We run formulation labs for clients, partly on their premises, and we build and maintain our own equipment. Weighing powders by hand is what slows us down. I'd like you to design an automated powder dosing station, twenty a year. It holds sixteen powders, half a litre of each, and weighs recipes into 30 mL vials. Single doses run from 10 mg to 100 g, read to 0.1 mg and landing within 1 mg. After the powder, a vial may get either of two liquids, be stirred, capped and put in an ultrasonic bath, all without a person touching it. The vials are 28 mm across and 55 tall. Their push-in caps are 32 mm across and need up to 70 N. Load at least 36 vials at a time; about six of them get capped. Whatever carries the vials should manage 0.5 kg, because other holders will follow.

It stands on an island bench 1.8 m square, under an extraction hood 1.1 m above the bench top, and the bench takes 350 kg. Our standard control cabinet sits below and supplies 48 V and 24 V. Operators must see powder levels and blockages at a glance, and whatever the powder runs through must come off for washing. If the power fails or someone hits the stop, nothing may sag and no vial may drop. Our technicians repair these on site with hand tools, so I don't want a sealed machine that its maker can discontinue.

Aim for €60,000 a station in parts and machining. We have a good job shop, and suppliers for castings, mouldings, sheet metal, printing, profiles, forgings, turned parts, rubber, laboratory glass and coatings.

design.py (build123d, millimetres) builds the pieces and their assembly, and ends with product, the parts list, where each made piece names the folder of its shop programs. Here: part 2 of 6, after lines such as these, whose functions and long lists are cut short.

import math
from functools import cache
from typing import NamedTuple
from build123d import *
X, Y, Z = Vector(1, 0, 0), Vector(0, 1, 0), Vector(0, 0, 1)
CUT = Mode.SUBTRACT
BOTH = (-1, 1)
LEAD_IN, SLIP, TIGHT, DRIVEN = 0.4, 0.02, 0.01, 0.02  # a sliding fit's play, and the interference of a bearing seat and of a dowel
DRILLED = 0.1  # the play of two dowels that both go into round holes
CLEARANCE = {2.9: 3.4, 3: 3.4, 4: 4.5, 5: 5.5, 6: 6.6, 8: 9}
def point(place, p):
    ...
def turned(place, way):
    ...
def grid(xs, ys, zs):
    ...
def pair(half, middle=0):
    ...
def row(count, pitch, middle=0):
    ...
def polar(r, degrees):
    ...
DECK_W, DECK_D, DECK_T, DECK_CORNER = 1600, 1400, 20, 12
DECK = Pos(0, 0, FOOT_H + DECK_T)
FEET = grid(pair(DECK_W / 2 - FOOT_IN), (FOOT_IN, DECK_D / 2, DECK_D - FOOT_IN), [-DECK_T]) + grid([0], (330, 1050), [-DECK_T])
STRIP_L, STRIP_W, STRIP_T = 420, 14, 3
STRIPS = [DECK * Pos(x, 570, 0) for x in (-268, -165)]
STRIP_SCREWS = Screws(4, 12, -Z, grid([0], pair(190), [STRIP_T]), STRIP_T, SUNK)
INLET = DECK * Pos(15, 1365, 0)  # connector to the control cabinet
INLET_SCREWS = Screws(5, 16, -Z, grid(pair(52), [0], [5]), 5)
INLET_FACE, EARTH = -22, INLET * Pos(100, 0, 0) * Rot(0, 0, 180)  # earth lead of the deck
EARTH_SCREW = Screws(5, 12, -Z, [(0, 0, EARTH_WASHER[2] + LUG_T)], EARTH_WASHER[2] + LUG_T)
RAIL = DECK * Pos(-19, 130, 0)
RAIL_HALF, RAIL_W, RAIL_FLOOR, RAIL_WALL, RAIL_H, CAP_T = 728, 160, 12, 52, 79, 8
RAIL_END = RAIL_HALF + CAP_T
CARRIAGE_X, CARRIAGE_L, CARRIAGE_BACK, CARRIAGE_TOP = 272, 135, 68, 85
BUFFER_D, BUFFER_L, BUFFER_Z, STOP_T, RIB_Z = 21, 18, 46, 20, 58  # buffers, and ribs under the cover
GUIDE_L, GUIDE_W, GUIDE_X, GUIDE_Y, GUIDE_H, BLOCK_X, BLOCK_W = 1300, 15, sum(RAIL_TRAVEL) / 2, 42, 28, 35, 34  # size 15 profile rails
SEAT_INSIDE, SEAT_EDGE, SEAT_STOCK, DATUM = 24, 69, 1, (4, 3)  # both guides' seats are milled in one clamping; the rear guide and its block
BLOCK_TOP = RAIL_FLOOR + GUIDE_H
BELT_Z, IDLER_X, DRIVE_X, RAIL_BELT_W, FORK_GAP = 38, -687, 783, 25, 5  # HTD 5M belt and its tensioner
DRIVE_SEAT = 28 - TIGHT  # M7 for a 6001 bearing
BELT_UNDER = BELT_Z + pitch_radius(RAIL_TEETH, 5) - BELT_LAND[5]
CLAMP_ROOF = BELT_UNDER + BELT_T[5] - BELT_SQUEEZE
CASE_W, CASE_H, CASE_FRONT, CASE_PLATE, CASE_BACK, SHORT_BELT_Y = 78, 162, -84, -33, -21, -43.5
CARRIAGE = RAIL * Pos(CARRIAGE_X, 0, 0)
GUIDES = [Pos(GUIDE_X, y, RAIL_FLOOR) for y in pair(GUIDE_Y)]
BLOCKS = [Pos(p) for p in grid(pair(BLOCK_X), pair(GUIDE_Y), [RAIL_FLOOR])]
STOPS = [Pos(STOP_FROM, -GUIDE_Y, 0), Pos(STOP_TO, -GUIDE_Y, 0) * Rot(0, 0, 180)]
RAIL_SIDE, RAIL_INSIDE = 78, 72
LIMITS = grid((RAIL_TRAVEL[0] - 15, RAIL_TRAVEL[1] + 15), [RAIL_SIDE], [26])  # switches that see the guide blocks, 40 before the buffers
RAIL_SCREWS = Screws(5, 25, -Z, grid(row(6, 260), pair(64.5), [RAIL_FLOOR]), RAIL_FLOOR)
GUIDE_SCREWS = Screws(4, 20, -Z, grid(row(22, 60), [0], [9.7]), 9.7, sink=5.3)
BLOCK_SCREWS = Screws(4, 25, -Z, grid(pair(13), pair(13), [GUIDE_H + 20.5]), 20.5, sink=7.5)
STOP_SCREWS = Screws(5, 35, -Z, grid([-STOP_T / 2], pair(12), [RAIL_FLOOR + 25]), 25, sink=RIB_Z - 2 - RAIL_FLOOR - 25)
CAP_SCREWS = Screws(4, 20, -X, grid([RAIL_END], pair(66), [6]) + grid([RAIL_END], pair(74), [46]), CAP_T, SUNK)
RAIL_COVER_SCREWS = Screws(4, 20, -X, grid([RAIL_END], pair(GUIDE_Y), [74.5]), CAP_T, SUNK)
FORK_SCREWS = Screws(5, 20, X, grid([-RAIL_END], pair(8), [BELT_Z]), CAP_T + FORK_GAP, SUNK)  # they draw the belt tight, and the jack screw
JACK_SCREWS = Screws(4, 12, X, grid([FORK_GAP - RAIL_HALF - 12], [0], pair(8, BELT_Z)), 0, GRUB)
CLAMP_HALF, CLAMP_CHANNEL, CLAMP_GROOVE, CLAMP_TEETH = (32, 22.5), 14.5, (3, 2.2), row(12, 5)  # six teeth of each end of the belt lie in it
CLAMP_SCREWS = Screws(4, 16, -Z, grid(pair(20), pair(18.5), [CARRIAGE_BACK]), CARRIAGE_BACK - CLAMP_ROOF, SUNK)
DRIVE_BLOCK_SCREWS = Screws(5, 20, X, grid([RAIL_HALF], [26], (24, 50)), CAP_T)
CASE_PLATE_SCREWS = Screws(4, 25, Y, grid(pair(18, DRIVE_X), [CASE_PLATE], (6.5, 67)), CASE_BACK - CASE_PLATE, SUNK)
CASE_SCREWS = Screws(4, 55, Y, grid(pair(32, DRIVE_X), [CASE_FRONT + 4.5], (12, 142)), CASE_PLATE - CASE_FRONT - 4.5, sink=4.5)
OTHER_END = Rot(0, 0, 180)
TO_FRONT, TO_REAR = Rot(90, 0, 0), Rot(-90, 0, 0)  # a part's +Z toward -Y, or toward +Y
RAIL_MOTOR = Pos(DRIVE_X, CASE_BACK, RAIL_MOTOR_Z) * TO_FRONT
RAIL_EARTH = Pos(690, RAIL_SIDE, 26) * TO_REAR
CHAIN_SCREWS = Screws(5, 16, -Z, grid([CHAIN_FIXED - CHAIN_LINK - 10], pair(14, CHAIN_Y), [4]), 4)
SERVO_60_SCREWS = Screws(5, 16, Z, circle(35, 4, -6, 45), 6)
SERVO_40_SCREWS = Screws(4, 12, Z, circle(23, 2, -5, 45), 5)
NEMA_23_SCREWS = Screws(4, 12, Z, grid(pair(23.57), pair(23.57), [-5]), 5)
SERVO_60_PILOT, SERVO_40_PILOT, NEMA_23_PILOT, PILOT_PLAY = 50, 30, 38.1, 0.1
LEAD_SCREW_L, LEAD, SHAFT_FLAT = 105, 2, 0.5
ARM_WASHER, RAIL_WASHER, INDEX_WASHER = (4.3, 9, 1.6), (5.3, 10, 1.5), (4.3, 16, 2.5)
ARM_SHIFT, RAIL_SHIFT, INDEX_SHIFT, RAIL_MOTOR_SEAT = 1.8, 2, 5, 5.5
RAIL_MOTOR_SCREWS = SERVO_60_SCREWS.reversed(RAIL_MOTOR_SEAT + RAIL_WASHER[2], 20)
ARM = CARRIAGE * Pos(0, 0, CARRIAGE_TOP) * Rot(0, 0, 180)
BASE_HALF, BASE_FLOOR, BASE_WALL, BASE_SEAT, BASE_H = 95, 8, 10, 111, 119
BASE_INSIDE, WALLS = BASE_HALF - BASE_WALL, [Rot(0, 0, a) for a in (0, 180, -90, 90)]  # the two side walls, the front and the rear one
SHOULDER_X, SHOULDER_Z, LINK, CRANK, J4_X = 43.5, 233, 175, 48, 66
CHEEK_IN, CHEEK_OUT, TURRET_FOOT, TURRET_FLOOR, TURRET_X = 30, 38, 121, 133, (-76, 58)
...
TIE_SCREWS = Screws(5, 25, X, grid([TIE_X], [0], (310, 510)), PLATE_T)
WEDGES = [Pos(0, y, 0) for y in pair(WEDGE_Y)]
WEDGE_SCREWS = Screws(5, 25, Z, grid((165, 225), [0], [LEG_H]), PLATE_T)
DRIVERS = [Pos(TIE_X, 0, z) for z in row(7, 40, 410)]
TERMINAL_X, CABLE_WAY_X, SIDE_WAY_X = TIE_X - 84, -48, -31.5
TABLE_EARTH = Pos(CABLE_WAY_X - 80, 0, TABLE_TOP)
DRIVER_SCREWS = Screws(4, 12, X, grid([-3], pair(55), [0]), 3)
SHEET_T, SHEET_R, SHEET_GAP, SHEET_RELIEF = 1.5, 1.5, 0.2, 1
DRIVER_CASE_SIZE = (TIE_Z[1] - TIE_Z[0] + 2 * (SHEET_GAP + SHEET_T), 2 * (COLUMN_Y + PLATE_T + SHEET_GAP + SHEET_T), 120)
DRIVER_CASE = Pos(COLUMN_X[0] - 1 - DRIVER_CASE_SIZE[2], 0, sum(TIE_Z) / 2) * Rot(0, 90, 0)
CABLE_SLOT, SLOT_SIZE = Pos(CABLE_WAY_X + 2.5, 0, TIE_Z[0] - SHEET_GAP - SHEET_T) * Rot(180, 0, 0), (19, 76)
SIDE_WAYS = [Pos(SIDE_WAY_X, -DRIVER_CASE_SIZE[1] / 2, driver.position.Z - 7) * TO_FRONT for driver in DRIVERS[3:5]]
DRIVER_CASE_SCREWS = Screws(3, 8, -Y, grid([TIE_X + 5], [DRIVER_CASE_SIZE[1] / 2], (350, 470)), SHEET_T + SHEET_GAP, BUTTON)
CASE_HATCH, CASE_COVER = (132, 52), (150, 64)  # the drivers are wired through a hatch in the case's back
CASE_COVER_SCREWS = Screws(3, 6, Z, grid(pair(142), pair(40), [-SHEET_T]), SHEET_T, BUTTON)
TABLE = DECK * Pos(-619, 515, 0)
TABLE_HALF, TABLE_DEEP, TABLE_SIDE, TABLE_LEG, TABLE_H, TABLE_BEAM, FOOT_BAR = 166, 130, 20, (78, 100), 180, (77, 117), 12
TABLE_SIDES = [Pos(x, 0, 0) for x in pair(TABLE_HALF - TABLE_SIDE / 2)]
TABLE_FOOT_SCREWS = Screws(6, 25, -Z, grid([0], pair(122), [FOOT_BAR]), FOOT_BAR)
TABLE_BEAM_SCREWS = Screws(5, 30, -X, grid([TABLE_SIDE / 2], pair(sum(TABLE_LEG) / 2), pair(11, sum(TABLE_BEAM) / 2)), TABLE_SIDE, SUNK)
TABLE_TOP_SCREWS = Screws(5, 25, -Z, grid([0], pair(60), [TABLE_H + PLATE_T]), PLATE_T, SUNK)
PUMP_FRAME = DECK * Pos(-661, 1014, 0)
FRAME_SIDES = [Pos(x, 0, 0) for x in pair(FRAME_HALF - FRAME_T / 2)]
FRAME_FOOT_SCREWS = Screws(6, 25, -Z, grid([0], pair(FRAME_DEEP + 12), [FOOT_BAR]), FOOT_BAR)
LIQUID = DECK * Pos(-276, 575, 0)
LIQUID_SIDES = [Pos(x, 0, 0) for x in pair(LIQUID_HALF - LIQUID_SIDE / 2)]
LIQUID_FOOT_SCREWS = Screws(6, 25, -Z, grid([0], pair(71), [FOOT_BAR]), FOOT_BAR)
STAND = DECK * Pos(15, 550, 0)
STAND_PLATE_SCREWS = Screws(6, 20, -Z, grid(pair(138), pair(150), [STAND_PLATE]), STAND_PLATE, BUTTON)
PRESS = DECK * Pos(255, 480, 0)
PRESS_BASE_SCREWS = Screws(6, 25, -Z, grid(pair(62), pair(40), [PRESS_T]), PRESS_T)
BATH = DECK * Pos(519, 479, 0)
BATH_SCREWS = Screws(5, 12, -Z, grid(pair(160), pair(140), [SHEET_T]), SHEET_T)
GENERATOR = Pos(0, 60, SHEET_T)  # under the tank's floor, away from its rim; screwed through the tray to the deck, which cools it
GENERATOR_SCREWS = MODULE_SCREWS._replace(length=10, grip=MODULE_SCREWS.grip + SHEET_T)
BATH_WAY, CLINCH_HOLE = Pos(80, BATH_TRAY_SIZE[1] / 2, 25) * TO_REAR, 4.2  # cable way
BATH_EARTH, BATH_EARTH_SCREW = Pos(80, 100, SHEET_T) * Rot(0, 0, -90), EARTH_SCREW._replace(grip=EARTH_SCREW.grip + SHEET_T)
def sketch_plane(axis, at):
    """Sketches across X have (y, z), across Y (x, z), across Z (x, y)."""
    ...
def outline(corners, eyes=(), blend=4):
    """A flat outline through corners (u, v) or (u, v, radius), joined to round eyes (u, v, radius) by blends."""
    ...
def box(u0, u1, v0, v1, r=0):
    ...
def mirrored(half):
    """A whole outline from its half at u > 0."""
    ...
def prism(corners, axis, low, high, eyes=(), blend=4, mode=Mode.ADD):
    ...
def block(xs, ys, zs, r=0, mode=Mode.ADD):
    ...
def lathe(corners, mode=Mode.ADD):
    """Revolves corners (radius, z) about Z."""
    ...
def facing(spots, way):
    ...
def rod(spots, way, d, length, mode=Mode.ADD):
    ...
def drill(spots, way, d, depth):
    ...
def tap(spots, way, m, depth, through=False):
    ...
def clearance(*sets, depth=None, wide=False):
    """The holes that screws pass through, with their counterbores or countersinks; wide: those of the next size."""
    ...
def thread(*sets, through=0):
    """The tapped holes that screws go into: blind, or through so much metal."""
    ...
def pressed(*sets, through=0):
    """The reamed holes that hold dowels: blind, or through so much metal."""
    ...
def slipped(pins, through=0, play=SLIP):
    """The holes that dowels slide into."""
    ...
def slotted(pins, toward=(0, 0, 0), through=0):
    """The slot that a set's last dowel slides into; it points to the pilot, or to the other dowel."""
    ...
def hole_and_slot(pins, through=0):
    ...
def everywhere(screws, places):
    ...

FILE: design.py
def both_sides(screws):
    """The set, and its mirror image across the plane square to it."""
    flip = lambda p: Vector(p) - screws.way * (2 * Vector(p).dot(screws.way))
    return [screws, screws._replace(way=-screws.way, spots=[flip(p) for p in screws.spots])]


def seat(spots, way, d, depth, lead_in=LEAD_IN):
    """A bore that something fits into, with its lead-in."""
    drill(spots, way, d, depth)
    with Locations(*facing(spots, way)):
        Cone(d / 2, d / 2 + lead_in, lead_in, align=(Align.CENTER, Align.CENTER, Align.MAX), mode=CUT)


def ring_groove(spots, way, d, width):
    """Grooves in a bore, about their middles."""
    drill([Vector(p) - way * (width / 2) for p in spots], way, d, width)


def bearing_seat(place, bearing, depth):
    """The seat of a pivot's bearing, with a shoulder for its outer ring."""
    way = turned(place, Z)
    seat([point(place, (0, 0, BOSS_H + depth))], -way, bearing[1] - TIGHT, depth)
    drill([place.position], way, bearing[1] - 2, BOSS_H)


def pivot_boss(place, screw, wall=0):
    """The boss under a bearing's inner ring, tapped on through so thick a wall."""
    rod([place.position], turned(place, Z), BOSS_D[screw.m], BOSS_H)
    if wall:
        thread(screw.moved(place), through=BOSS_H + wall)


def fork_seats(near, far, bearing, flange):
    """The bores in both ears of a fork, sunk for the bearings' flanges."""
    for place, fit, sunk in ((near, -TIGHT, 0), (far, BOND_GAP, FLANGE_FLOAT)):
        way, under = turned(place, Z), BOSS_H + bearing[2] - flange[1] - sunk
        seat([point(place, (0, 0, under))], -way, bearing[1] + fit, under)
        drill([point(place, (0, 0, under))], way, flange[0] + 2, WRIST_HALF)


def output_seat(place, size, screws, thick):
    """What a link has for a reducer's output: a bore for its pilot, a dowel and the screws."""
    seat([point(place, (0, 0, REDUCER_OUT))], turned(place, Z), size.pilot, thick)
    pressed(size.dowel.moved(place), through=screws.grip + screws.sink)
    clearance(screws.moved(place))


def mastering_hole(axis, frame=Pos()):
    """Through the link and through what carries its reducer, on the link's middle line."""
    link = {"J1": Pos(0, 0, BASE_SEAT), "J2": UPPER_ARM * Pos(0, CHEEK_OUT, 0) * TO_FRONT * Rot(0, 0, 90), "J3": SHOULDER * Pos(0, -CHEEK_OUT, 0) * TO_REAR * Rot(0, 0, 180)}[axis]
    place = frame.inverse() * link
    drill([point(place, (MASTER_R, 0, 0))], turned(place, Z), MASTER_D, CHEEK_OUT + EAR_OUT)


def motor_seat(place, screws, pilot, thick):
    """The pilot bore and tapped holes under a motor's flange."""
    drill([place.position], turned(place, Z), pilot + PILOT_PLAY, thick)
    thread(screws.moved(place), through=thick)


def shifting_seat(place, screws, pilot, thick, shift):
    """Holes for a motor's pilot and screws, wide enough for it to shift."""
    way = turned(place, Z)
    drill([place.position], way, pilot + shift + 0.5, thick)
    drill(screws.moved(place).along(screws.grip), way, screws.m + shift, thick)


def clinch_holes(*sets):
    for s in sets:
        drill(s.along(s.grip), s.way, CLINCH_HOLE, SHEET_T)


def tray(length, width, height):
    """A bent tray on z = 0, with open corners."""
    outer = SHEET_R + SHEET_T
    for axis, half, other in ((Y, length / 2, width / 2), (X, width / 2, length / 2)):
        flange = other - outer - SHEET_RELIEF
        prism(mirrored([(half - SHEET_T, SHEET_T, SHEET_R), (half - SHEET_T, height), (half, height), (half, 0, outer)]), axis, -flange, flange)


def trestle(thick, leg, height, toe, windows):
    """A side frame across X: a foot bar, two legs and the bars between the windows."""
    prism(mirrored([(toe, 0), (toe, FOOT_BAR, 2), (leg[1], FOOT_BAR, 3), (leg[1], height)]), X, -thick / 2, thick / 2)
    for low, high in windows:
        prism(box(-leg[0], leg[0], low, high, 4), X, -thick / 2, thick / 2, mode=CUT)


# ================================================================ deck and rail
def make_deck():
    half, c = DECK_W / 2, DECK_CORNER
    sets = [RAIL_SCREWS.moved(RAIL), CHAIN_SCREWS.moved(DECK), INLET_SCREWS.moved(INLET), EARTH_SCREW.moved(EARTH), BATH_SCREWS.moved(BATH), PRESS_BASE_SCREWS.moved(PRESS),
            STAND_PLATE_SCREWS.moved(STAND), *everywhere(STRIP_SCREWS, STRIPS), *everywhere(TABLE_FOOT_SCREWS, [TABLE * p for p in TABLE_SIDES]),
            *everywhere(FRAME_FOOT_SCREWS, [PUMP_FRAME * p for p in FRAME_SIDES]), *everywhere(LIQUID_FOOT_SCREWS, [LIQUID * p for p in LIQUID_SIDES])]
    with BuildPart() as deck:
        prism(mirrored([(half - c, 0), (half, c), (half, DECK_D - c), (half - c, DECK_D)]), Z, -DECK_T, 0)
        thread(*[s.seen_from(DECK) for s in sets], through=DECK_T)
        thread(GENERATOR_SCREWS.moved(DECK.inverse() * BATH * GENERATOR), BATH_EARTH_SCREW.moved(DECK.inverse() * BATH * BATH_EARTH))
        tap([(x, y, 0) for x, y, _ in FEET], -Z, 10, DECK_T, True)
        tap([point(DECK.inverse() * HUB, p) for p in LEGS], -Z, 8, DECK_T, True)
    return deck.part


def make_deck_strip():
    with BuildPart() as strip:
        block(pair(STRIP_W / 2), pair(STRIP_L / 2), (0, STRIP_T))
        clearance(STRIP_SCREWS)
    return strip.part


def make_rail_body():
    side, datum = RAIL_W / 2, GUIDE_Y + GUIDE_W / 2
    with BuildPart() as body:
        prism(mirrored([(side, 0), (side, 14), (RAIL_SIDE, 16), (RAIL_SIDE, 35), (side - 3.5, 36), (side - 3.5, 39), (side - 1, 40), (side - 1, RAIL_WALL, 1), (69.5, RAIL_WALL, 1),
                        (69.5, 41), (RAIL_INSIDE, 38), (RAIL_INSIDE, RAIL_FLOOR + SEAT_STOCK, 2), (SEAT_EDGE, RAIL_FLOOR + SEAT_STOCK), (SEAT_EDGE, RAIL_FLOOR), (SEAT_INSIDE, RAIL_FLOOR), (21, 7)]), X, -RAIL_HALF, RAIL_HALF)
        block(pair(RAIL_HALF), (datum, datum + DATUM[0]), (RAIL_FLOOR, RAIL_FLOOR + DATUM[1]))
        clearance(RAIL_SCREWS)
        thread(*everywhere(GUIDE_SCREWS, GUIDES), *everywhere(STOP_SCREWS, STOPS), through=RAIL_FLOOR)
        thread(*both_sides(CAP_SCREWS))
        thread(EARTH_SCREW.moved(RAIL_EARTH), through=RAIL_SIDE - RAIL_INSIDE)
        tap(LIMITS, -Y, 8, RAIL_SIDE - RAIL_INSIDE, True)
    return body.part


def make_rail_cover():
    with BuildPart() as cover:
        prism(mirrored([(54, RAIL_H, 12), (68, 74.5, 2), (68, 70), (65.5, 70), (65.5, 72.7), (53.5, RAIL_H - 2.5),
                        (GUIDE_Y + 4, RAIL_H - 2.5, 1), (GUIDE_Y + 4, RIB_Z, 2), (GUIDE_Y - 4, RIB_Z, 2), (GUIDE_Y - 4, RAIL_H - 2.5, 1)]), X, -RAIL_HALF, RAIL_HALF)
        thread(*both_sides(RAIL_COVER_SCREWS))
    return cover.part


def end_cap():
    prism(mirrored([(RAIL_W / 2, 0), (RAIL_W / 2, RAIL_WALL + 2, 6), (71, 75, 6), (54, RAIL_H + 1.5, 12)]), X, RAIL_HALF, RAIL_END)
    clearance(CAP_SCREWS, RAIL_COVER_SCREWS)


def make_idler_end_cap():
    with BuildPart() as cap:
        end_cap()
        clearance(FORK_SCREWS.moved(OTHER_END))
        tap([(RAIL_END, y, z) for _, y, z in JACK_SCREWS.spots], -X, JACK_SCREWS.m, CAP_T, True)
    return cap.part


def make_drive_end_cap():
    with BuildPart() as cap:
        end_cap()
        prism(box(-15, 15, 14, 62, 3), X, RAIL_HALF, RAIL_END, mode=CUT)
        clearance(DRIVE_BLOCK_SCREWS)
    return cap.part


def make_rail_stop():
    with BuildPart() as stop:
        block((-STOP_T, 0), pair(18.5), (RAIL_FLOOR, RIB_Z - 2))
        clearance(STOP_SCREWS)
        tap([(0, 0, BUFFER_Z)], -X, 5, 10)
    return stop.part


def make_idler_fork():
    with BuildPart() as fork:
        block((FORK_GAP - RAIL_HALF, IDLER_X + 12), pair(23), pair(12, BELT_Z))
        block((FORK_GAP - RAIL_HALF + 9, IDLER_X + 30), pair(16), pair(12, BELT_Z), 4.5, CUT)
        seat([(IDLER_X, -23, BELT_Z)], Y, 8 - DRIVEN, 46)
        thread(FORK_SCREWS, through=9)
    return fork.part


def make_carriage():
    datum = GUIDE_Y + BLOCK_W / 2
    with BuildPart() as carriage:
        prism(mirrored([(23, CLAMP_ROOF), (23, BLOCK_TOP), (60, BLOCK_TOP), (60, RAIL_WALL + 2), (82, RAIL_WALL + 2), (82, CARRIAGE_TOP), (71, CARRIAGE_TOP), (71, CARRIAGE_BACK)]), X, *pair(CARRIAGE_L / 2))
        block(pair(CARRIAGE_L / 2), (datum, datum + DATUM[0]), (BLOCK_TOP - DATUM[1], RAIL_WALL + 2))
        for y in pair(GUIDE_Y):  # grooves for the cover's ribs
            block(pair(CARRIAGE_L / 2), pair(7, y), (RIB_Z - 2, CARRIAGE_BACK), mode=CUT)
        clearance(*everywhere(BLOCK_SCREWS, BLOCKS), CLAMP_SCREWS)
        thread(BASE_SCREWS.moved(CARRIAGE.inverse() * ARM))
        pressed(BASE_DOWELS.moved(CARRIAGE.inverse() * ARM))
    return carriage.part


def make_belt_clamp():
    (long, wide), (groove, deep) = CLAMP_HALF, CLAMP_GROOVE
    with BuildPart() as tooth:
        with BuildSketch(Plane.XY.offset(BELT_UNDER)):
            SlotOverall(RAIL_BELT_W + groove, groove, rotation=90)
        extrude(amount=-deep)
        fillet(tooth.faces().sort_by(Axis.Z)[0].edges(), groove / 2 - 0.01)
    with BuildPart() as clamp:
        block(pair(long), pair(wide), (CLAMP_ROOF - 9, CLAMP_ROOF))
        block(pair(long), pair(CLAMP_CHANNEL), (BELT_UNDER, CLAMP_ROOF), mode=CUT)
        with Locations(*grid(CLAMP_TEETH, [0], [0])):
            add(tooth.part, mode=CUT)
        thread(CLAMP_SCREWS, through=9)
    return clamp.part


def make_drive_block():
    with BuildPart() as housing:
        block((RAIL_END, DRIVE_X + CASE_W / 2), (CASE_BACK, 32), (0, 72))
        prism(box(RAIL_END - 20, DRIVE_X + 29, 12, 62, 9), Y, CASE_BACK, 20, mode=CUT)
        seat([(DRIVE_X, 20, BELT_Z)], Y, DRIVE_SEAT, 8)
        drill([(DRIVE_X, 20, BELT_Z)], Y, 23, 12)
        thread(CASE_PLATE_SCREWS, DRIVE_BLOCK_SCREWS)
    return housing.part


def case_outline():
    return [(DRIVE_X + u, *c) for u, *c in mirrored([(CASE_W / 2, 0, 4), (CASE_W / 2, CASE_H - 10, 4), (CASE_W / 2 - 10, CASE_H, 4)])]


def make_belt_case_plate():
    thick = CASE_BACK - CASE_PLATE
    with BuildPart() as plate:
        prism(case_outline(), Y, CASE_PLATE, CASE_BACK)
        seat([(DRIVE_X, CASE_BACK, BELT_Z)], -Y, DRIVE_SEAT, 8)
        drill([(DRIVE_X, CASE_BACK, BELT_Z)], -Y, 23, thick)
        shifting_seat(RAIL_MOTOR, SERVO_60_SCREWS, SERVO_60_PILOT, thick, RAIL_SHIFT)
        drill(RAIL_MOTOR_SCREWS.moved(RAIL_MOTOR).along(RAIL_WASHER[2]), -Y, RAIL_WASHER[1] + RAIL_SHIFT, thick - RAIL_MOTOR_SEAT)
        clearance(CASE_PLATE_SCREWS)
        thread(CASE_SCREWS, through=thick)
    return plate.part


def make_belt_case():
    with BuildPart() as case:
        prism(case_outline(), Y, CASE_FRONT, CASE_PLATE)
        prism([(DRIVE_X + u, *c) for u, *c in mirrored([(18, 5, 9), (34, 27, 9), (34, 131, 9), (16, CASE_H - 5, 9)])], Y, CASE_FRONT + 5, CASE_PLATE, mode=CUT)
        clearance(CASE_SCREWS)
    return case.part


def make_drive_shaft():
    seat_r, stub_r, hub_r = 6.005, 6 - SLIP / 2, 7.5 - SLIP / 2  # 12 k5 under the bearings
    with BuildPart() as shaft:
        lathe([(0, -28), (5.5, -28), (seat_r, -27.5), (seat_r, -20), (hub_r, -20), (hub_r, -CASE_BACK), (seat_r, -CASE_BACK), (seat_r, 29), (stub_r, 30), (stub_r, 53.5), (5.5, 54), (0, 54)])
        block((7, 9), pair(6), pair(5), mode=CUT)  # flats for the pulleys' set screws
        block((5.5, 9), pair(6), pair(5, -SHORT_BELT_Y), mode=CUT)
    return shaft.part


# ================================================================ arm
def make_base_floor():
    with BuildPart() as floor:
        block(pair(BASE_HALF), pair(BASE_HALF), (0, BASE_FLOOR), 1)
        clearance(BASE_SCREWS, *everywhere(BASE_WALL_SCREWS, WALLS))
        hole_and_slot(BASE_DOWELS, BASE_FLOOR)
        tap([point(BOARD, (x, y, -BOARD_PILLAR)) for x, y, _ in BOARD_SCREWS.spots], -Z, 3, BASE_FLOOR, True)
        thread(*everywhere(MODULE_SCREWS, MODULES), through=BASE_FLOOR)
    return floor.part


def wall_plate(half):
    block(pair(half), (BASE_INSIDE, BASE_HALF), (BASE_FLOOR, BASE_SEAT))
    thread(BASE_WALL_SCREWS, BASE_LID_SCREWS)


def make_base_wall():
    with BuildPart() as wall:
        wall_plate(BASE_INSIDE)
        prism(box(*pair(HATCH[0]), *HATCH[1:], 8), Y, BASE_INSIDE, BASE_HALF, mode=CUT)
        thread(NAME_PLATE_SCREWS, through=BASE_WALL)
    return wall.part


def make_base_front_wall():
    with BuildPart() as wall:
        wall_plate(BASE_HALF)
    return wall.part


def make_base_rear_wall():
    with BuildPart() as wall:
        wall_plate(BASE_HALF)
        thread(SHELF_SCREWS.seen_from(WALLS[3]), through=BASE_WALL)
        tap([point(WALLS[3].inverse(), p.position) for p in BASE_SOCKETS], -Y, 16, BASE_WALL, True)
    return wall.part


def make_base_lid():
    thick = BASE_H - BASE_SEAT
    with BuildPart() as lid:
        block(pair(BASE_HALF), pair(BASE_HALF), (BASE_SEAT, BASE_H), 1)
        seat([(0, 0, BASE_SEAT)], Z, SIZE_17.d, thick)
        thread(SIZE_17.screws.moved(REDUCER["J1"]), through=thick)
        clearance(*everywhere(BASE_LID_SCREWS, WALLS), BRACKET_SCREWS)
        mastering_hole("J1")
    return lid.part


def make_name_plate():
    with BuildPart() as plate:
        prism(box(-89, 89, 4, BASE_SEAT, 2), Y, BASE_HALF, BASE_HALF + NAME_PLATE_T)
        clearance(NAME_PLATE_SCREWS)
    return plate.part


def make_motor_bracket():
    with BuildPart() as bracket:
        prism(mirrored([(32, BRACKET_Z), (32, BASE_SEAT), (22, BASE_SEAT), (22, BRACKET_Z + 8)]), X, *pair(22, -SPAN["J1"]))
        shifting_seat(ARM_MOTOR["J1"], SERVO_40_SCREWS, SERVO_40_PILOT, 8, ARM_SHIFT)
        thread(BRACKET_SCREWS)
    return bracket.part


def make_supply_board():
    with BuildPart() as board:
        block(pair(BOARD_W / 2), pair(BOARD_L / 2), (0, BOARD_T))
        drill(BOARD_SCREWS.spots, -Z, 3.2, BOARD_T)
    return board.part


def make_stop_shelf():
    with BuildPart() as shelf:
        prism([(0, 0), (SHELF_OUT, 0), (SHELF_OUT, SHELF_T), (SHELF_T, SHELF_T), (SHELF_T, SHELF_DOWN), (0, SHELF_DOWN)], Y, *SHELF_Y)
        clearance(*[s.seen_from(SHELF) for s in (SHELF_SCREWS, STOP_BUTTON_SCREWS.moved(STOP_BUTTON), CHAIN_END_SCREWS)])
        drill([point(SHELF.inverse(), STOP_BUTTON.position)], Z, STOP_GLAND[0] + 1, SHELF_T)
    return shelf.part


def make_turret_floor():
    with BuildPart() as floor:
        block(TURRET_X, pair(CHEEK_IN), (TURRET_FOOT, TURRET_FLOOR))
        drill([(0, 0, TURRET_FOOT)], Z, SIZE_17.output + 2, BASE_SEAT + REDUCER_OUT - TURRET_FOOT)
        output_seat(REDUCER["J1"], SIZE_17, SIZE_17.output_screws, PILOT_H + 0.5)
        drill([(0, 0, TURRET_FLOOR)], -Z, 2 * LINER_R + 0.1, TURRET_FLOOR - TURRET_FOOT)
        thread(*both_sides(CHEEK_SCREWS))
        pressed(*both_sides(CHEEK_DOWELS))
        mastering_hole("J1")
    return floor.part


def make_cable_liner():  # keeps the cable off the spinning shaft of J1
    with BuildPart() as liner:
        lathe(LINER_PROFILE)
        lathe(box(LINER_R, LINER_R + 1, -LINER_NECK, 0), CUT)  # the barb below it catches under the floor
    return liner.part


def cheek(side, own, other):
    thick = CHEEK_OUT - CHEEK_IN
    prism([(TURRET_X[0], TURRET_FOOT), (TURRET_X[1], TURRET_FOOT), (58, 150, 20), (84.5, 183, 25), (84.5, 274, 41), (-1, 274, 10), (-9, 241, 10), (-76, 241, 10)], Y, *sorted((side * CHEEK_IN, side * CHEEK_OUT)))
    seat([REDUCER[own].position], -Y * side, SIZE_14.d, thick)
    thread(SIZE_14.screws.moved(REDUCER[own]), through=thick)
    shifting_seat(ARM_MOTOR[own], SERVO_40_SCREWS, SERVO_40_PILOT, thick, ARM_SHIFT)
    tail = ARM_MOTOR[other].position
    drill([(tail.X, side * CHEEK_IN, tail.Z)], Y * side, 42, thick)  # the other motor's brake passes here
    clearance(both_sides(CHEEK_SCREWS)[side < 0])
    hole_and_slot(both_sides(CHEEK_DOWELS)[side < 0], thick)
    mastering_hole(own)
    clearance(both_sides(COVER_SCREWS._replace(sink=0))[side < 0])


def make_shoulder_cheek():
    with BuildPart() as plate:
        cheek(1, "J2", "J3")
        pivot_boss(PIVOT["level foot"], PIVOT_SCREW, CHEEK_OUT - CHEEK_IN)
    return plate.part


def make_elbow_cheek():
    with BuildPart() as plate:
        cheek(-1, "J3", "J2")
    return plate.part


@cache
def make_shoulder_cover():
    rim = [(-77, 128, 8), (22, 124, 30), (81, 180, 34), (81, 271, 37), (22, 271, 22), (-4, 236, 9), (-24, 243, 14), (-77, 241, 12)]
    bulge = [(-3, 133, 16), (19, 132, 20), (60, 172, 26), (47, 206, 28), (-69, 229, 14), (-69, 197, 12)]
    panel = [(-71, 134, 3), (4, 132, 3), (-44, 181, 3), (-71, 181, 3)]
    top, roof = CHEEK_OUT + COVER_H, CHEEK_OUT + COVER_H - COVER_WALL - 0.5
    with BuildPart() as cover:
        prism(rim, Y, CHEEK_OUT, top)
        fillet(cover.faces().sort_by(Axis.Y)[-1].edges(), 5)
        loft([sketch_plane(Y, top) * outline(bulge), sketch_plane(Y, top + BULGE_H) * offset(outline(bulge), -5)])
        prism(panel, Y, top, top + PANEL_H)
        extrude(sketch_plane(Y, CHEEK_OUT) * offset(outline(rim), -COVER_WALL), amount=roof - CHEEK_OUT, dir=Y, mode=CUT)
        loft([sketch_plane(Y, roof) * offset(outline(bulge), -2), sketch_plane(Y, roof + BULGE_H) * offset(outline(bulge), -7)], mode=CUT)
        rod(COVER_SCREWS.along(3), Y, 10.5, COVER_H - COVER_WALL)
        clearance(COVER_SCREWS)
    return cover.part


def make_elbow_cover():
    with BuildPart() as cover:
        add(mirror(make_shoulder_cover(), Plane.XZ, mode=Mode.PRIVATE))
    return cover.part


def screw_ports(spots):
    for s in both_sides(COVER_SCREWS._replace(spots=spots)):
        drill(s.along(s.grip), s.way, 2.3, 11)


def make_turret_nose():
    with BuildPart() as nose:
        prism([(58, TURRET_FLOOR), (58, 150, 20), (84.5, 183, 25), (84.5, 206, 2), (80, 206), (59, 195, 3), (59, 185, 3), (76, 178, 3), (54, 152, 10), (54, TURRET_FLOOR)], Y, *pair(CHEEK_IN))
        screw_ports(COVER_SCREWS.spots[2:])
    return nose.part


def make_turret_hood():
    with BuildPart() as hood:
        prism([(-76, TURRET_FLOOR), (-76, 241, 10), (-14, 241), (-14, 238), (-62, 238, 2), (-62, 227.5, 2), (-73, 227.5, 2), (-73, 147, 2), (-62, 147, 2), (-62, TURRET_FLOOR)], Y, *pair(CHEEK_IN))
        block((-34, -10), (-FAN_OUT - 1, -FOREARM_HALF + 1), (230, 245), 3, CUT)  # the push rod passes here
        screw_ports(COVER_SCREWS.spots[:2])
    return hood.part

def make_upper_arm():
    hub, screws = CHEEK_OUT - REDUCER_OUT, SIZE_14.output_screws
    with BuildPart() as arm:
        prism(box(-8, 8, 26, LINK), Y, -EAR_OUT, EAR_OUT, [(0, LINK, EAR_R)], 8)
        prism(box(-8, 8, 0, 70), Y, EAR_OUT, hub, [(0, 0, 21)], 8)
        block(pair(8), (-EAR_OUT, -FOREARM_HALF), (26, ROD_RELIEF), mode=CUT)
        for side, deep in zip(BOTH, FORK_DEEP):
            prism(box(*pair(FORK_HALF), LINK - deep, LINK + 30, 4.5), X, *sorted((0, side * (EAR_R + 1))), mode=CUT)
        output_seat(UPPER_ARM.inverse() * REDUCER["J2"], SIZE_14, screws._replace(sink=hub - EAR_OUT - screws.grip), hub - EAR_OUT)
        fork_seats(*[UPPER_ARM.inverse() * PIVOT[name] for name in ("elbow near", "elbow far")], ROD_BEARING, ELBOW_FLANGE)
        mastering_hole("J2", UPPER_ARM)
    return arm.part


def make_crank():
    hub = CHEEK_OUT - REDUCER_OUT
    with BuildPart() as crank:
        prism(box(-CRANK - 9, 0, -9, 9, 8.5), Y, -hub, -FAN_IN, [(0, 0, 21)], 8)
        output_seat(SHOULDER.inverse() * REDUCER["J3"], SIZE_14, CRANK_SCREWS, hub - FAN_IN)
        pivot_boss(SHOULDER.inverse() * PIVOT["rod foot"], ROD_SCREW, hub - FAN_IN)
        mastering_hole("J3", SHOULDER)
    return crank.part


def make_push_rod():
    with BuildPart() as bar:
        prism(box(*ROD_SHANK, 0, LINK), Y, -EAR_OUT, ROD_T - EAR_OUT, [(0, 0, ROD_EYE_R), (0, LINK, ROD_EYE_R)], 10)
        for name in ("rod foot", "rod head"):
            bearing_seat(ROD.inverse() * PIVOT[name], ROD_BEARING, ROD_T - 1)
    return bar.part


def make_forearm():
    with BuildPart() as arm:
        prism(box(-CRANK - 7.5, LINK + 7.5, -7.5, 7.5, 7), Y, *pair(FOREARM_HALF))
        for name, x, screw in (("elbow", 0, ELBOW_BOLT), ("wrist", LINK, PIVOT_SCREW)):
            for side in ("near", "far"):
                pivot_boss(ELBOW.inverse() * PIVOT[f"{name} {side}"], screw)
            drill([(x, -FORK_HALF, 0)], Y, screw.m + 0.1, 2 * FORK_HALF)
        pivot_boss(ELBOW.inverse() * PIVOT["rod head"], ROD_SCREW, 2 * FOREARM_HALF)
        thread(FOREARM_SCREW, through=2 * FOREARM_HALF)
    return arm.part


def make_fan_plate():
    with BuildPart() as plate:
        prism([(4, -22, 10.5), (41, 43, 9), (-4, 64, 50), (-53, 33, 9)], Y, FAN_IN, FAN_OUT)
        rod([(0, FAN_OUT, 0)], Y, FAN_BEARING[1] + 6, EAR_OUT + BOSS_H + FAN_BEARING[2] - FAN_OUT)
        bearing_seat(ELBOW.inverse() * PIVOT["fan"], FAN_BEARING, FAN_BEARING[2])
        for name in ("level head", "top rear"):
            pivot_boss(ELBOW.inverse() * PIVOT[name], PIVOT_SCREW, FAN_OUT - FAN_IN)
    return plate.part


def make_level_link():
    with BuildPart() as link:
        prism([(3, 0), (3, LINK), (-6, LINK), (-25, LINK - 22, 14), (-25, 30, 14), (-6, 0)], Y, LINK_Y, LINK_Y + LINK_T, [(0, 0, EYE_R), (0, LINK, EYE_R)], 6)
        for name in ("level foot", "level head"):
            bearing_seat(LEVEL_LINK.inverse() * PIVOT[name], PIVOT_BEARING, LINK_T - 1)
        thread(CLIP_SCREW.moved(CLIP), through=LINK_T)
        drill([(-13, LINK_Y, 28)], Y, CLEARANCE[3], LINK_T)
    return link.part


def make_top_link():
    with BuildPart() as link:
        prism([(0, 6), (22, HOOD_Z, 20), (LINK - 14, HOOD_Z, 14), (LINK, 6), (LINK, -6), (LINK - 24, -28, 8), (74, -28, 12), (54, 0, 12), (30, 0, 30), (0, -6)], Y, LINK_Y, LINK_Y + LINK_T, [(0, 0, EYE_R), (LINK, 0, EYE_R)], 6)
        for name in ("top rear", "top front"):
            bearing_seat(TOP_LINK.inverse() * PIVOT[name], PIVOT_BEARING, LINK_T - 1)
        thread(HOOD_SCREWS)
    return link.part


def make_link_hood():
    top, far = HOOD_Z + COVER_WALL, HOOD_SKIRT_Y - COVER_WALL
    with BuildPart() as hood:
        prism([(LINK_Y + LINK_T, HOOD_Z), (LINK_Y + LINK_T, top, 1.5), (far, top, 5), (far, -28), (HOOD_SKIRT_Y, -28), (HOOD_SKIRT_Y, HOOD_Z, 2.5)], X, *HOOD_X)
        prism([(HOOD_X[0], -28), (HOOD_X[0], -10), (75, -28)], Y, far, HOOD_SKIRT_Y, mode=CUT)
        drill([TOOL_SOCKET.position], -Z, 12.2, COVER_WALL)
        clearance(HOOD_SCREWS)
    return hood.part


def make_wrist():
    with BuildPart() as wrist:
        prism([(-21.8, -12, 12), (16.2, WRIST_TOP, 9), (WRIST_BACK, WRIST_TOP), (WRIST_BACK, WRIST_FLOOR, 6.5), (WRIST_NOSE, WRIST_FLOOR), (WRIST_NOSE, WRIST_FOOT), (30, WRIST_FOOT, 4), (20, -12, 8)], Y, *pair(WRIST_HALF))
        block((-20, 30), pair(FORK_HALF), (WRIST_FOOT, WRIST_TOP), mode=CUT)
        fork_seats(*[WRIST.inverse() * PIVOT[name] for name in ("wrist near", "wrist far")], PIVOT_BEARING, FORK_FLANGE)
        pivot_boss(WRIST.inverse() * PIVOT["top front"], PIVOT_SCREW, WRIST_HALF - FORK_HALF)
        drill([J4.position], -Z, J4_OUTPUT[0] + 1, WRIST_FLOOR - WRIST_FOOT)
        drill([(WRIST_BACK, 0, J4_LEAD_Z)], -X, 9, WRIST_BACK - 30)
        clearance(J4_SCREWS.moved(J4))
        thread(WRIST_COVER_SCREWS)
    return wrist.part


def make_wrist_cover():
    with BuildPart() as cover:
        prism([(WRIST_BACK, -WRIST_HALF), (WRIST_NOSE, -WRIST_HALF, 3), (WRIST_NOSE, WRIST_HALF, 3), (WRIST_BACK, WRIST_HALF)], Z, WRIST_FLOOR, WRIST_TOP)
        prism([(31, -WRIST_HALF), (WRIST_NOSE, -WRIST_HALF, 3), (WRIST_NOSE, WRIST_HALF, 3), (31, WRIST_HALF)], Z, WRIST_TOP, WRIST_TOP + 2)
        block((WRIST_BACK, WRIST_NOSE - 2), pair(WRIST_HALF - 2), (WRIST_FLOOR, WRIST_TOP), mode=CUT)
        prism([(WRIST_BACK, WRIST_FLOOR), (WRIST_BACK + 6.5, WRIST_FLOOR), (WRIST_BACK, WRIST_FLOOR + 6.5)], Y, *pair(WRIST_HALF), mode=CUT)
        for side in BOTH:  # the seam round the cover, and a hole in each side
            block((WRIST_BACK, WRIST_NOSE), pair(0.5, side * WRIST_HALF), pair(0.5, WRIST_SEAM), mode=CUT)
            drill([(J4_X + 12, side * WRIST_HALF, WRIST_SEAM - 5)], -Y * side, CLEARANCE[3], 2)
        block(pair(0.5, WRIST_NOSE), pair(WRIST_HALF), pair(0.5, WRIST_SEAM), mode=CUT)
        clearance(WRIST_COVER_SCREWS)
    return cover.part


def make_tool_flange():
    r = FLANGE_D / 2 - SLIP / 2
    with BuildPart() as flange:
        lathe([(0, 0), (r - 0.5, 0), (r, -0.5), (r, 0.5 - FLANGE_T), (r - 0.5, -FLANGE_T), (0, -FLANGE_T)])
        seat([(0, 0, 0)], -Z, *J4_OUTPUT)
        seat([(0, 0, -FLANGE_T)], Z, *FLANGE_RECESS)
        clearance(FLANGE_SCREWS)
        thread(ADAPTER_SCREWS, through=FLANGE_T)
        pressed(FLANGE_DOWEL, through=FLANGE_SCREWS.grip)
        pressed(ADAPTER_DOWEL, through=FLANGE_T)
    return flange.part


def make_gripper_adapter():
    with BuildPart() as plate:
        block(pair(37), pair(19), (GRIPPER_Z, -FLANGE_T), 4)
        rod([(0, 0, -FLANGE_T)], Z, FLANGE_RECESS[0] - 2 * SLIP, ADAPTER_SPIGOT)
        chamfer(plate.faces().sort_by(Axis.Z)[-1].edges(), LEAD_IN)
        clearance(ADAPTER_SCREWS, GRIPPER_SCREWS)
        pressed(GRIPPER_DOWELS, through=ADAPTER_T)
        slotted(ADAPTER_DOWEL, through=ADAPTER_T)
    return plate.part


def make_finger():
    """The finger at +Y; the other is the same piece, turned over."""
    out, inside = 24, FINGER_PIN[1] - 3.5
    with BuildPart() as finger:
        prism([(JAW_X, JAW_Y[0]), (JAW_X, out), (GRIP_X + 14, out, 3), (GRIP_X + 14, inside, 3), (GRIP_X - 15, inside, 4), (GRIP_X - 22, 19.5, 6), (JAW_X + 7, 19.5, 2.2), (JAW_X + 7, JAW_Y[0])], Z, FINGER_Z, FINGER_Z + FINGER_T)
        drill(grid(pair(FINGER_PIN[0], GRIP_X), [FINGER_PIN[1]], [FINGER_Z]), Z, 4 - DRIVEN, FINGER_T)
        clearance(FINGER_SCREWS)
    return finger.part


# ================================================================ carousel
def make_leg():
    with BuildPart() as leg:
        lathe([(0, 0), (LEG_D / 2 - 0.5, 0), (LEG_D / 2, 0.5), (LEG_D / 2, LEG_H - 0.5), (LEG_D / 2 - 0.5, LEG_H), (0, LEG_H)])
        tap([(0, 0, 0)], Z, 8, 16)
        tap([(0, 0, LEG_H)], -Z, 8, 16)
    return leg.part


def make_carousel_table():
    lug = [(*tuple(point(Rot(0, 0, INDEX_WAY), (u, v, 0)))[:2], r) for u, v, r in box(0, INDEX_SPAN + 36, -38, 38, 8)]
    with BuildPart() as table:
        prism(lug, Z, LEG_H, TABLE_TOP, [(0, 0, RING_OUT)], 30)
        drill([(CABLE_WAY_X, 0, TABLE_TOP)], -Z, 90, PLATE_T)  # cable way
        shifting_seat(INDEX_MOTOR, NEMA_23_SCREWS, NEMA_23_PILOT, PLATE_T, INDEX_SHIFT)
        clearance(LEG_SCREWS, *everywhere(COLUMN_SCREWS, COLUMNS), *everywhere(WEDGE_SCREWS, WEDGES))
        thread(SLEW_SCREWS, EARTH_SCREW.moved(TABLE_EARTH), through=PLATE_T)
        pressed(SLEW_DOWELS, *everywhere(COLUMN_DOWEL, COLUMNS), through=PLATE_T)
        tap([(*polar(HOME_R, HOME_WAY), TABLE_TOP)], -Z, 8, PLATE_T, True)
    return table.part


def all_round(screws, place=Pos()):
    """A station's screws at all sixteen stations, as one set."""
    return screws._replace(spots=[point(station * place, p) for station in STATIONS for p in screws.spots])


def make_carousel_ring():
    with BuildPart() as ring:
        lathe(box(RING_IN, RING_OUT, RING_Z, POST_Z))
        clearance(RING_SCREWS, wide=True)
        clearance(all_round(POST_FOOT_SCREWS, POST))
        thread(all_round(FEEDER_BLOCK_SCREWS), through=PLATE_T)
        pressed(RING_DOWELS, all_round(FEEDER_BLOCK_DOWELS), through=PLATE_T)
        drill([(*polar(HOME_R - 1, HOME_WAY), POST_Z)], -Z, 11, PLATE_T)  # the home switch sees this hole
    return ring.part


def make_top_ring():
    with BuildPart() as ring:
        lathe(box(RING_IN, TOP_RING_OUT, POST_TOP, POST_TOP + TOP_RING_T))
        clearance(all_round(POST_HEAD_SCREWS, POST), all_round(HOLDER_SCREWS, HOPPER))
        pressed(all_round(HOLDER_DOWELS, HOPPER), through=TOP_RING_T)
    return ring.part


def make_post():
    with BuildPart() as post:
        block((RING_IN, RING_OUT), pair(PLATE_T / 2), (POST_Z, POST_TOP))
        thread(POST_FOOT_SCREWS, POST_HEAD_SCREWS)
    return post.part


def make_hopper_holder():
    with BuildPart() as holder:
        block((-68, HOLDER_HALF), pair(HOLDER_HALF), (-HOLDER_H, 0), 3)
        drill([(0, 0, 0)], -Z, HOPPER_D + 1, HOLDER_H)
        seat([(0, 0, 0)], -Z, HOPPER_RIM + 1, -RIM_SEAT)
        thread(HOLDER_SCREWS, LID_SCREWS, TAG_SCREW)
        slipped(HOLDER_DOWELS, play=DRILLED)
    return holder.part


def make_hopper_lid():
    bore, width = (STIRRER_BEARING[1] - TIGHT) / 2, STIRRER_BEARING[2]
    pilot = HOPPER_RIM / 2 + 0.4
    with BuildPart() as lid:
        lathe([(bore + 0.4, -3.1), (HOPPER_D / 2 - 0.4, -3.1), (HOPPER_D / 2, -2.7), (HOPPER_D / 2, -2), (pilot - 0.4, -2), (pilot, -1.6), (pilot, 0), (HOLDER_HALF, 0), (HOLDER_HALF, LID_T - 0.5), (HOLDER_HALF - 0.5, LID_T), (STEM_D / 2, LID_T, 1),
               (STEM_D / 2, STEM_TOP - 0.5), (STEM_D / 2 - 0.5, STEM_TOP), (bore + 0.4, STEM_TOP), (bore, STEM_TOP - 0.4), (bore, STEM_TOP - width), (STEM_BORE / 2, STEM_TOP - width),
               (STEM_BORE / 2, STIRRER_SEAT + width), (bore, STIRRER_SEAT + width), (bore, -2.7)])
        clearance(LID_SCREWS)
        drill([FILL.position], -Z, FILL_D, 2 * LID_T)
    return lid.part


def make_stirrer_shaft():
    top, r = STEM_TOP + KNOB_BORE - 1, STIRRER_D / 2
    seat_r, stub_r = STIRRER_BEARING[0] / 2 + 0.003, (STIRRER_BEARING[0] - SLIP) / 2  # 8 k5 under the bearings
    with BuildPart() as shaft:
        lathe([(0, STIRRER_FOOT), (r - 0.5, STIRRER_FOOT), (r, STIRRER_FOOT + 0.5), (r, STIRRER_SEAT - 0.4), (r - 0.4, STIRRER_SEAT), (seat_r, STIRRER_SEAT), (seat_r, STEM_TOP - 0.5), (stub_r, STEM_TOP), (stub_r, top - 0.5),
               (STIRRER_BEARING[0] / 2 - 0.5, top), (0, top)])
        block((STIRRER_BEARING[0] / 2 - SHAFT_FLAT, 6), pair(6), pair(KNOB_FLAT / 2, STEM_TOP + KNOB_SCREW_Z), mode=CUT)
    return shaft.part


def make_stirrer_comb():
    (low, high), (inner, outer) = COMB_Z, COMB_FINGER
    slot, spine = STIRRER_D / 2, STIRRER_D / 2 + 4
    teeth = [c for k, z in enumerate(row(10, 16, high - 74)) for tip in [COMB_REACH[k > 0]] for c in ((spine, z - 2, 1), (tip, z - 2, 1), (tip, z + 2, 1), (spine, z + 2, 1))]
    with BuildPart() as comb:
        prism([(-spine, -179, 1), (inner, -187, 2), (inner, low, 0.8), (outer, low, 0.8), (outer, -187, 2), (spine, -179, 1), *mirrored([*teeth[:-1], (slot, high), (slot, STIRRER_FOOT)])], Y, -0.75, 0.75)
    return comb.part


def slotted_knob(bore, boss, hub):
    r, slot = KNOB_D / 2, SLOT_W / 2
    lathe([(bore / 2, 0), (boss / 2, 0), (boss / 2, 1), (hub / 2, 1), (hub / 2, 12), (r - 1, 12), (r, 13), (r, KNOB_H - 1), (r - 1, KNOB_H), (0, KNOB_H), (0, KNOB_BORE), (bore / 2, KNOB_BORE)])
    prism(mirrored([(slot, KNOB_H - SLOT_DEPTH), (slot, KNOB_H - SLOT_LEAD_IN), (slot + SLOT_LEAD_IN, KNOB_H)]), Y, *pair(r + 1), mode=CUT)


def pin_hole(foot):
    drill([(0, -KNOB_D / 2, foot + KNOB_SCREW_Z)], Y, KNOB_PIN[0] + DRILLED, KNOB_D)


def make_knob():
    with BuildPart() as knob:
        slotted_knob(STIRRER_BEARING[0], 10.4, 15)
        tap([(7.5, 0, KNOB_SCREW_Z)], -X, 4, 7.5, True)
    return knob.part


def make_feed_knob():
    with BuildPart() as knob:
        slotted_knob(AUGER_JOURNAL, 15, KNOB_PIN[1])
        pin_hole(0)
    return knob.part


def make_feeder_block():
    (front, back), (heel, toe) = FEEDER_BLOCK_Z, FEEDER_FOOT
    instep = point(FEED, (-16, 0, front)).X + 3
    foot = [(point(FEED.inverse(), (r, 0, POST_Z + z)), blend) for r, z, blend in ((heel, 0, 0), (toe, 0, 0), (toe, FEEDER_TOE, 1), (instep, FEEDER_TOE, 4.5))]
    with BuildPart() as holder:
        prism([(16, front, 2), (16, back, 2), (-16, back, 10), *[(p.X, p.Z, blend) for p, blend in foot], (-16, front, 10)], Y, -15, 15)
        seat([(0, 0, front)], Z, BARREL_SEAT, BARREL_END - front)
        ring_groove(grid([0], [0], BARREL_RINGS), Z, *BARREL_GROOVE)
        drill([(0, 0, front)], Z, AUGER_JOURNAL, back - front)
        clearance(FEEDER_BLOCK_SCREWS.seen_from(FEED))
        slipped(FEEDER_BLOCK_DOWELS.seen_from(FEED), play=DRILLED)
        thread(THUMB_SCREW, through=8)
    return holder.part


def make_feed_screw():
    r, start = AUGER_D / 2, AUGER_TIP - AUGER_LEAD
    with BuildPart() as turn:
        with BuildLine():
            path = Helix(AUGER_LEAD, AUGER_LEAD, r)
        sweep(Plane.XZ * outline(box(AUGER_CORE / 2, r + 1, 0, AUGER_GROOVE)), path, is_frenet=True)
    with BuildPart() as screw:
        lathe(AUGER_PROFILE)
        for k in range(AUGER_TURNS + 1):
            add(Pos(0, 0, start + k * AUGER_LEAD) * turn.part, mode=CUT)
        lathe(box(AUGER_RING_GROOVE[0] / 2, r + 1, *pair(AUGER_RING_GROOVE[1] / 2, AUGER_RING)), CUT)
        pin_hole(AUGER_KNOB)
    return screw.part


# ================================================================ column and slides
def make_column_plate():
    back, front = COLUMN_X
    with BuildPart() as plate:
        prism([(back, TABLE_TOP), (front, TABLE_TOP), (front, 580, 10), (HEAD_PLATE_X - 62, 700, 8), (HEAD_PLATE_X - 30, 700, 8), (HEAD_PLATE_X - 16, 678, 4), (HEAD_PLATE_X, 678), (HEAD_PLATE_X, COLUMN_TOP), (back, COLUMN_TOP, 4)], Y, *pair(PLATE_T / 2))
        prism([(front, 606, 4), (HEAD_PLATE_X - 88, 700, 4), (front, 700, 4)], Y, *pair(PLATE_T / 2), mode=CUT)
        thread(COLUMN_SCREWS, TIE_SCREWS)
        slipped(COLUMN_DOWEL)
        clearance(HEAD_PLATE_SCREWS.seen_from(COLUMNS[1]))
    return plate.part


def make_head_plate():
    with BuildPart() as plate:
        prism(box(-COLUMN_Y, COLUMN_Y, *HEAD_PLATE_Z, 4), X, HEAD_PLATE_X - PLATE_T, HEAD_PLATE_X)
        thread(*both_sides(HEAD_PLATE_SCREWS))
        thread(SLIDE_SCREWS.moved(HEAD), through=PLATE_T)
    return plate.part


def make_tie_plate():
    with BuildPart() as plate:
        prism(box(*pair(COLUMN_Y + PLATE_T), *TIE_Z, 3), X, TIE_X, COLUMN_X[0])
        drill([(TIE_X, 0, TIE_Z[1] - 24)], X, 20, PLATE_T)  # cable way
        clearance(*everywhere(TIE_SCREWS, COLUMNS))
        thread(*everywhere(DRIVER_SCREWS, DRIVERS), through=PLATE_T)
        thread(*both_sides(DRIVER_CASE_SCREWS))
    return plate.part


def make_driver_case():
    with BuildPart() as case:
        tray(*DRIVER_CASE_SIZE)
        block(pair(CASE_HATCH[0]), pair(CASE_HATCH[1]), (0, SHEET_T), 6, CUT)
        clinch_holes(CASE_COVER_SCREWS)
        depth = CABLE_SLOT.position.X - DRIVER_CASE.position.X
        prism(box(*pair(SLOT_SIZE[1] / 2), *pair(SLOT_SIZE[0] / 2, depth), 4), X, DRIVER_CASE_SIZE[0] / 2 - SHEET_T, DRIVER_CASE_SIZE[0] / 2, mode=CUT)  # cable ways
        drill([point(DRIVER_CASE.inverse(), way.position) for way in SIDE_WAYS], Y, SIDE_WAY_HOLE, SHEET_T)
        clearance(*[s.seen_from(DRIVER_CASE) for s in both_sides(DRIVER_CASE_SCREWS)])
    return case.part


def make_driver_cover():
    with BuildPart() as cover:
        block(pair(CASE_COVER[0]), pair(CASE_COVER[1]), (-SHEET_T, 0), 4)
        with BuildSketch():  # vents
            with Locations(*[(x, 0) for side in BOTH for x in row(5, 12, side * 100)]):
                SlotOverall(90, 5, rotation=90)
        extrude(amount=-SHEET_T, mode=CUT)
        clearance(CASE_COVER_SCREWS)
    return cover.part


def make_wedge():
    ends = [point(FEED_DRIVE, (SLIDE_BACK, 0, z)) for z in (36, 160)]
    with BuildPart() as wedge:
        prism([(ends[0].X, TABLE_TOP), (ends[0].X, ends[0].Z), (ends[1].X, ends[1].Z), (ends[1].X, TABLE_TOP)], Y, *pair(PLATE_T / 2))
        thread(WEDGE_SCREWS, SLIDE_SCREWS.moved(WEDGES[0].inverse() * FEED_DRIVE))
    return wedge.part


def make_slide_base():
    low, high = SLIDE_ENDS
    with BuildPart() as base:
        prism([(SLIDE_BACK, low), (SLIDE_BACK, high), (SLIDE_SCREW_X - SLIDE_HALF, high), (SLIDE_SCREW_X - SLIDE_HALF, high - 10), (SLIDE_FACE, high - 10), (SLIDE_FACE, low)], Y, *pair(SLIDE_HALF))
        block((SLIDER_BACK - 5, SLIDE_FACE), pair(10), (low, SLIDE_STOPS[0]))
        block((SLIDER_BACK - 5, SLIDE_FACE), pair(10), (SLIDE_STOPS[1], SLIDE_STOPS[1] + 12))
        motor_seat(SLIDE_MOTOR, NEMA_23_SCREWS, NEMA_23_PILOT, 10)
        clearance(SLIDE_SCREWS, SLIDE_GUIDE_SCREWS)
        thread(SLIDE_SWITCH_SCREW.moved(SLIDE_SWITCH), through=SLIDE_BACK - SLIDE_FACE)
    return base.part


def make_slider():
    (under, shelf), (low, high) = SLIDER_SHELF, SLIDER_Z
    with BuildPart() as slider:
        prism([(-20, under), (30, under), (30, low), (SLIDER_BACK, low), (SLIDER_BACK, high), (22, high), (22, shelf), (-20, shelf)], Y, *pair(SLIDER_HALF))
        drill([(0, 0, shelf)], -Z, 20.1, shelf - under)
        drill([(SLIDE_SCREW_X, 0, high)], -Z, 10.4, high - low)
        clearance(SLIDER_SCREWS, SLIDE_NUT_SCREWS, GEAR_MOTOR_SCREWS)
    return slider.part


def make_blade_holder():
    (low, high), r, bore = BLADE_HOLDER_Z, BLADE_HOLDER_D / 2, BLADE_BORE / 2
    with BuildPart() as holder:
        lathe([(bore + 0.3, low), (r - 0.5, low), (r, low + 0.5), (r, high - 0.5), (r - 0.5, high), (3, high), (3, BLADE_BORE_END), (bore, BLADE_BORE_END), (bore, low + 0.3)])
        with BuildSketch(Plane.YZ):
            with Locations((0, BLADE_PIN_Z + BLADE_TRAVEL / 2)):
                SlotOverall(BLADE_TRAVEL + BLADE_PIN[0], BLADE_PIN_SLOT, rotation=90)
        extrude(amount=r, both=True, mode=CUT)
        thread(BLADE_SCREW._replace(spots=BLADE_SCREW.along(-1)), through=r)
    return holder.part


def make_blade():
    r, land, pocket = BLADE_SHANK / 2, BLADE_LAND / 2, SPRING_POCKET / 2
    with BuildPart() as blade:
        lathe([(0, 0), (r - 1, 0), (r, 1), (r, SPRING_SEAT - 1.3), (land, SPRING_SEAT - 0.7), (land, SPRING_SEAT + 0.7), (r, BLADE_L), (pocket, BLADE_L), (pocket, SPRING_SEAT), (0, SPRING_SEAT)])
        for side in BOTH:
            prism([(side * u, z) for u, z in ((BLADE_T / 2 - 0.8, 0), (10, 0), (10, SLOT_DEPTH), (BLADE_T / 2, SLOT_DEPTH), (BLADE_T / 2, 0.8))], Y, -10, 10, mode=CUT)
        drill([(-land, 0, BLADE_PIN_Z)], X, BLADE_PIN[0] - DRIVEN, BLADE_LAND)
    return blade.part


def make_blade_spring():
    with BuildPart() as spring:
        lathe(box(SPRING_D / 2 - SPRING_WIRE, SPRING_D / 2, 0, BLADE_BORE_END - SPRING_SEAT))
    return spring.part

# ================================================================ stands
def make_table_side():
    with BuildPart() as side:
        trestle(TABLE_SIDE, TABLE_LEG, TABLE_H, 137, [(FOOT_BAR, TABLE_H - 24)])
        clearance(TABLE_FOOT_SCREWS, TABLE_BEAM_SCREWS)
        thread(TABLE_TOP_SCREWS)
    return side.part


def make_table_beam():
    with BuildPart() as beam:
        block(pair(TABLE_HALF - TABLE_SIDE), pair(PLATE_T / 2), TABLE_BEAM)
        thread(*both_sides(TABLE_BEAM_SCREWS.moved(Pos(0, sum(TABLE_LEG) / 2, 0) * TABLE_SIDES[1])))
    return beam.part
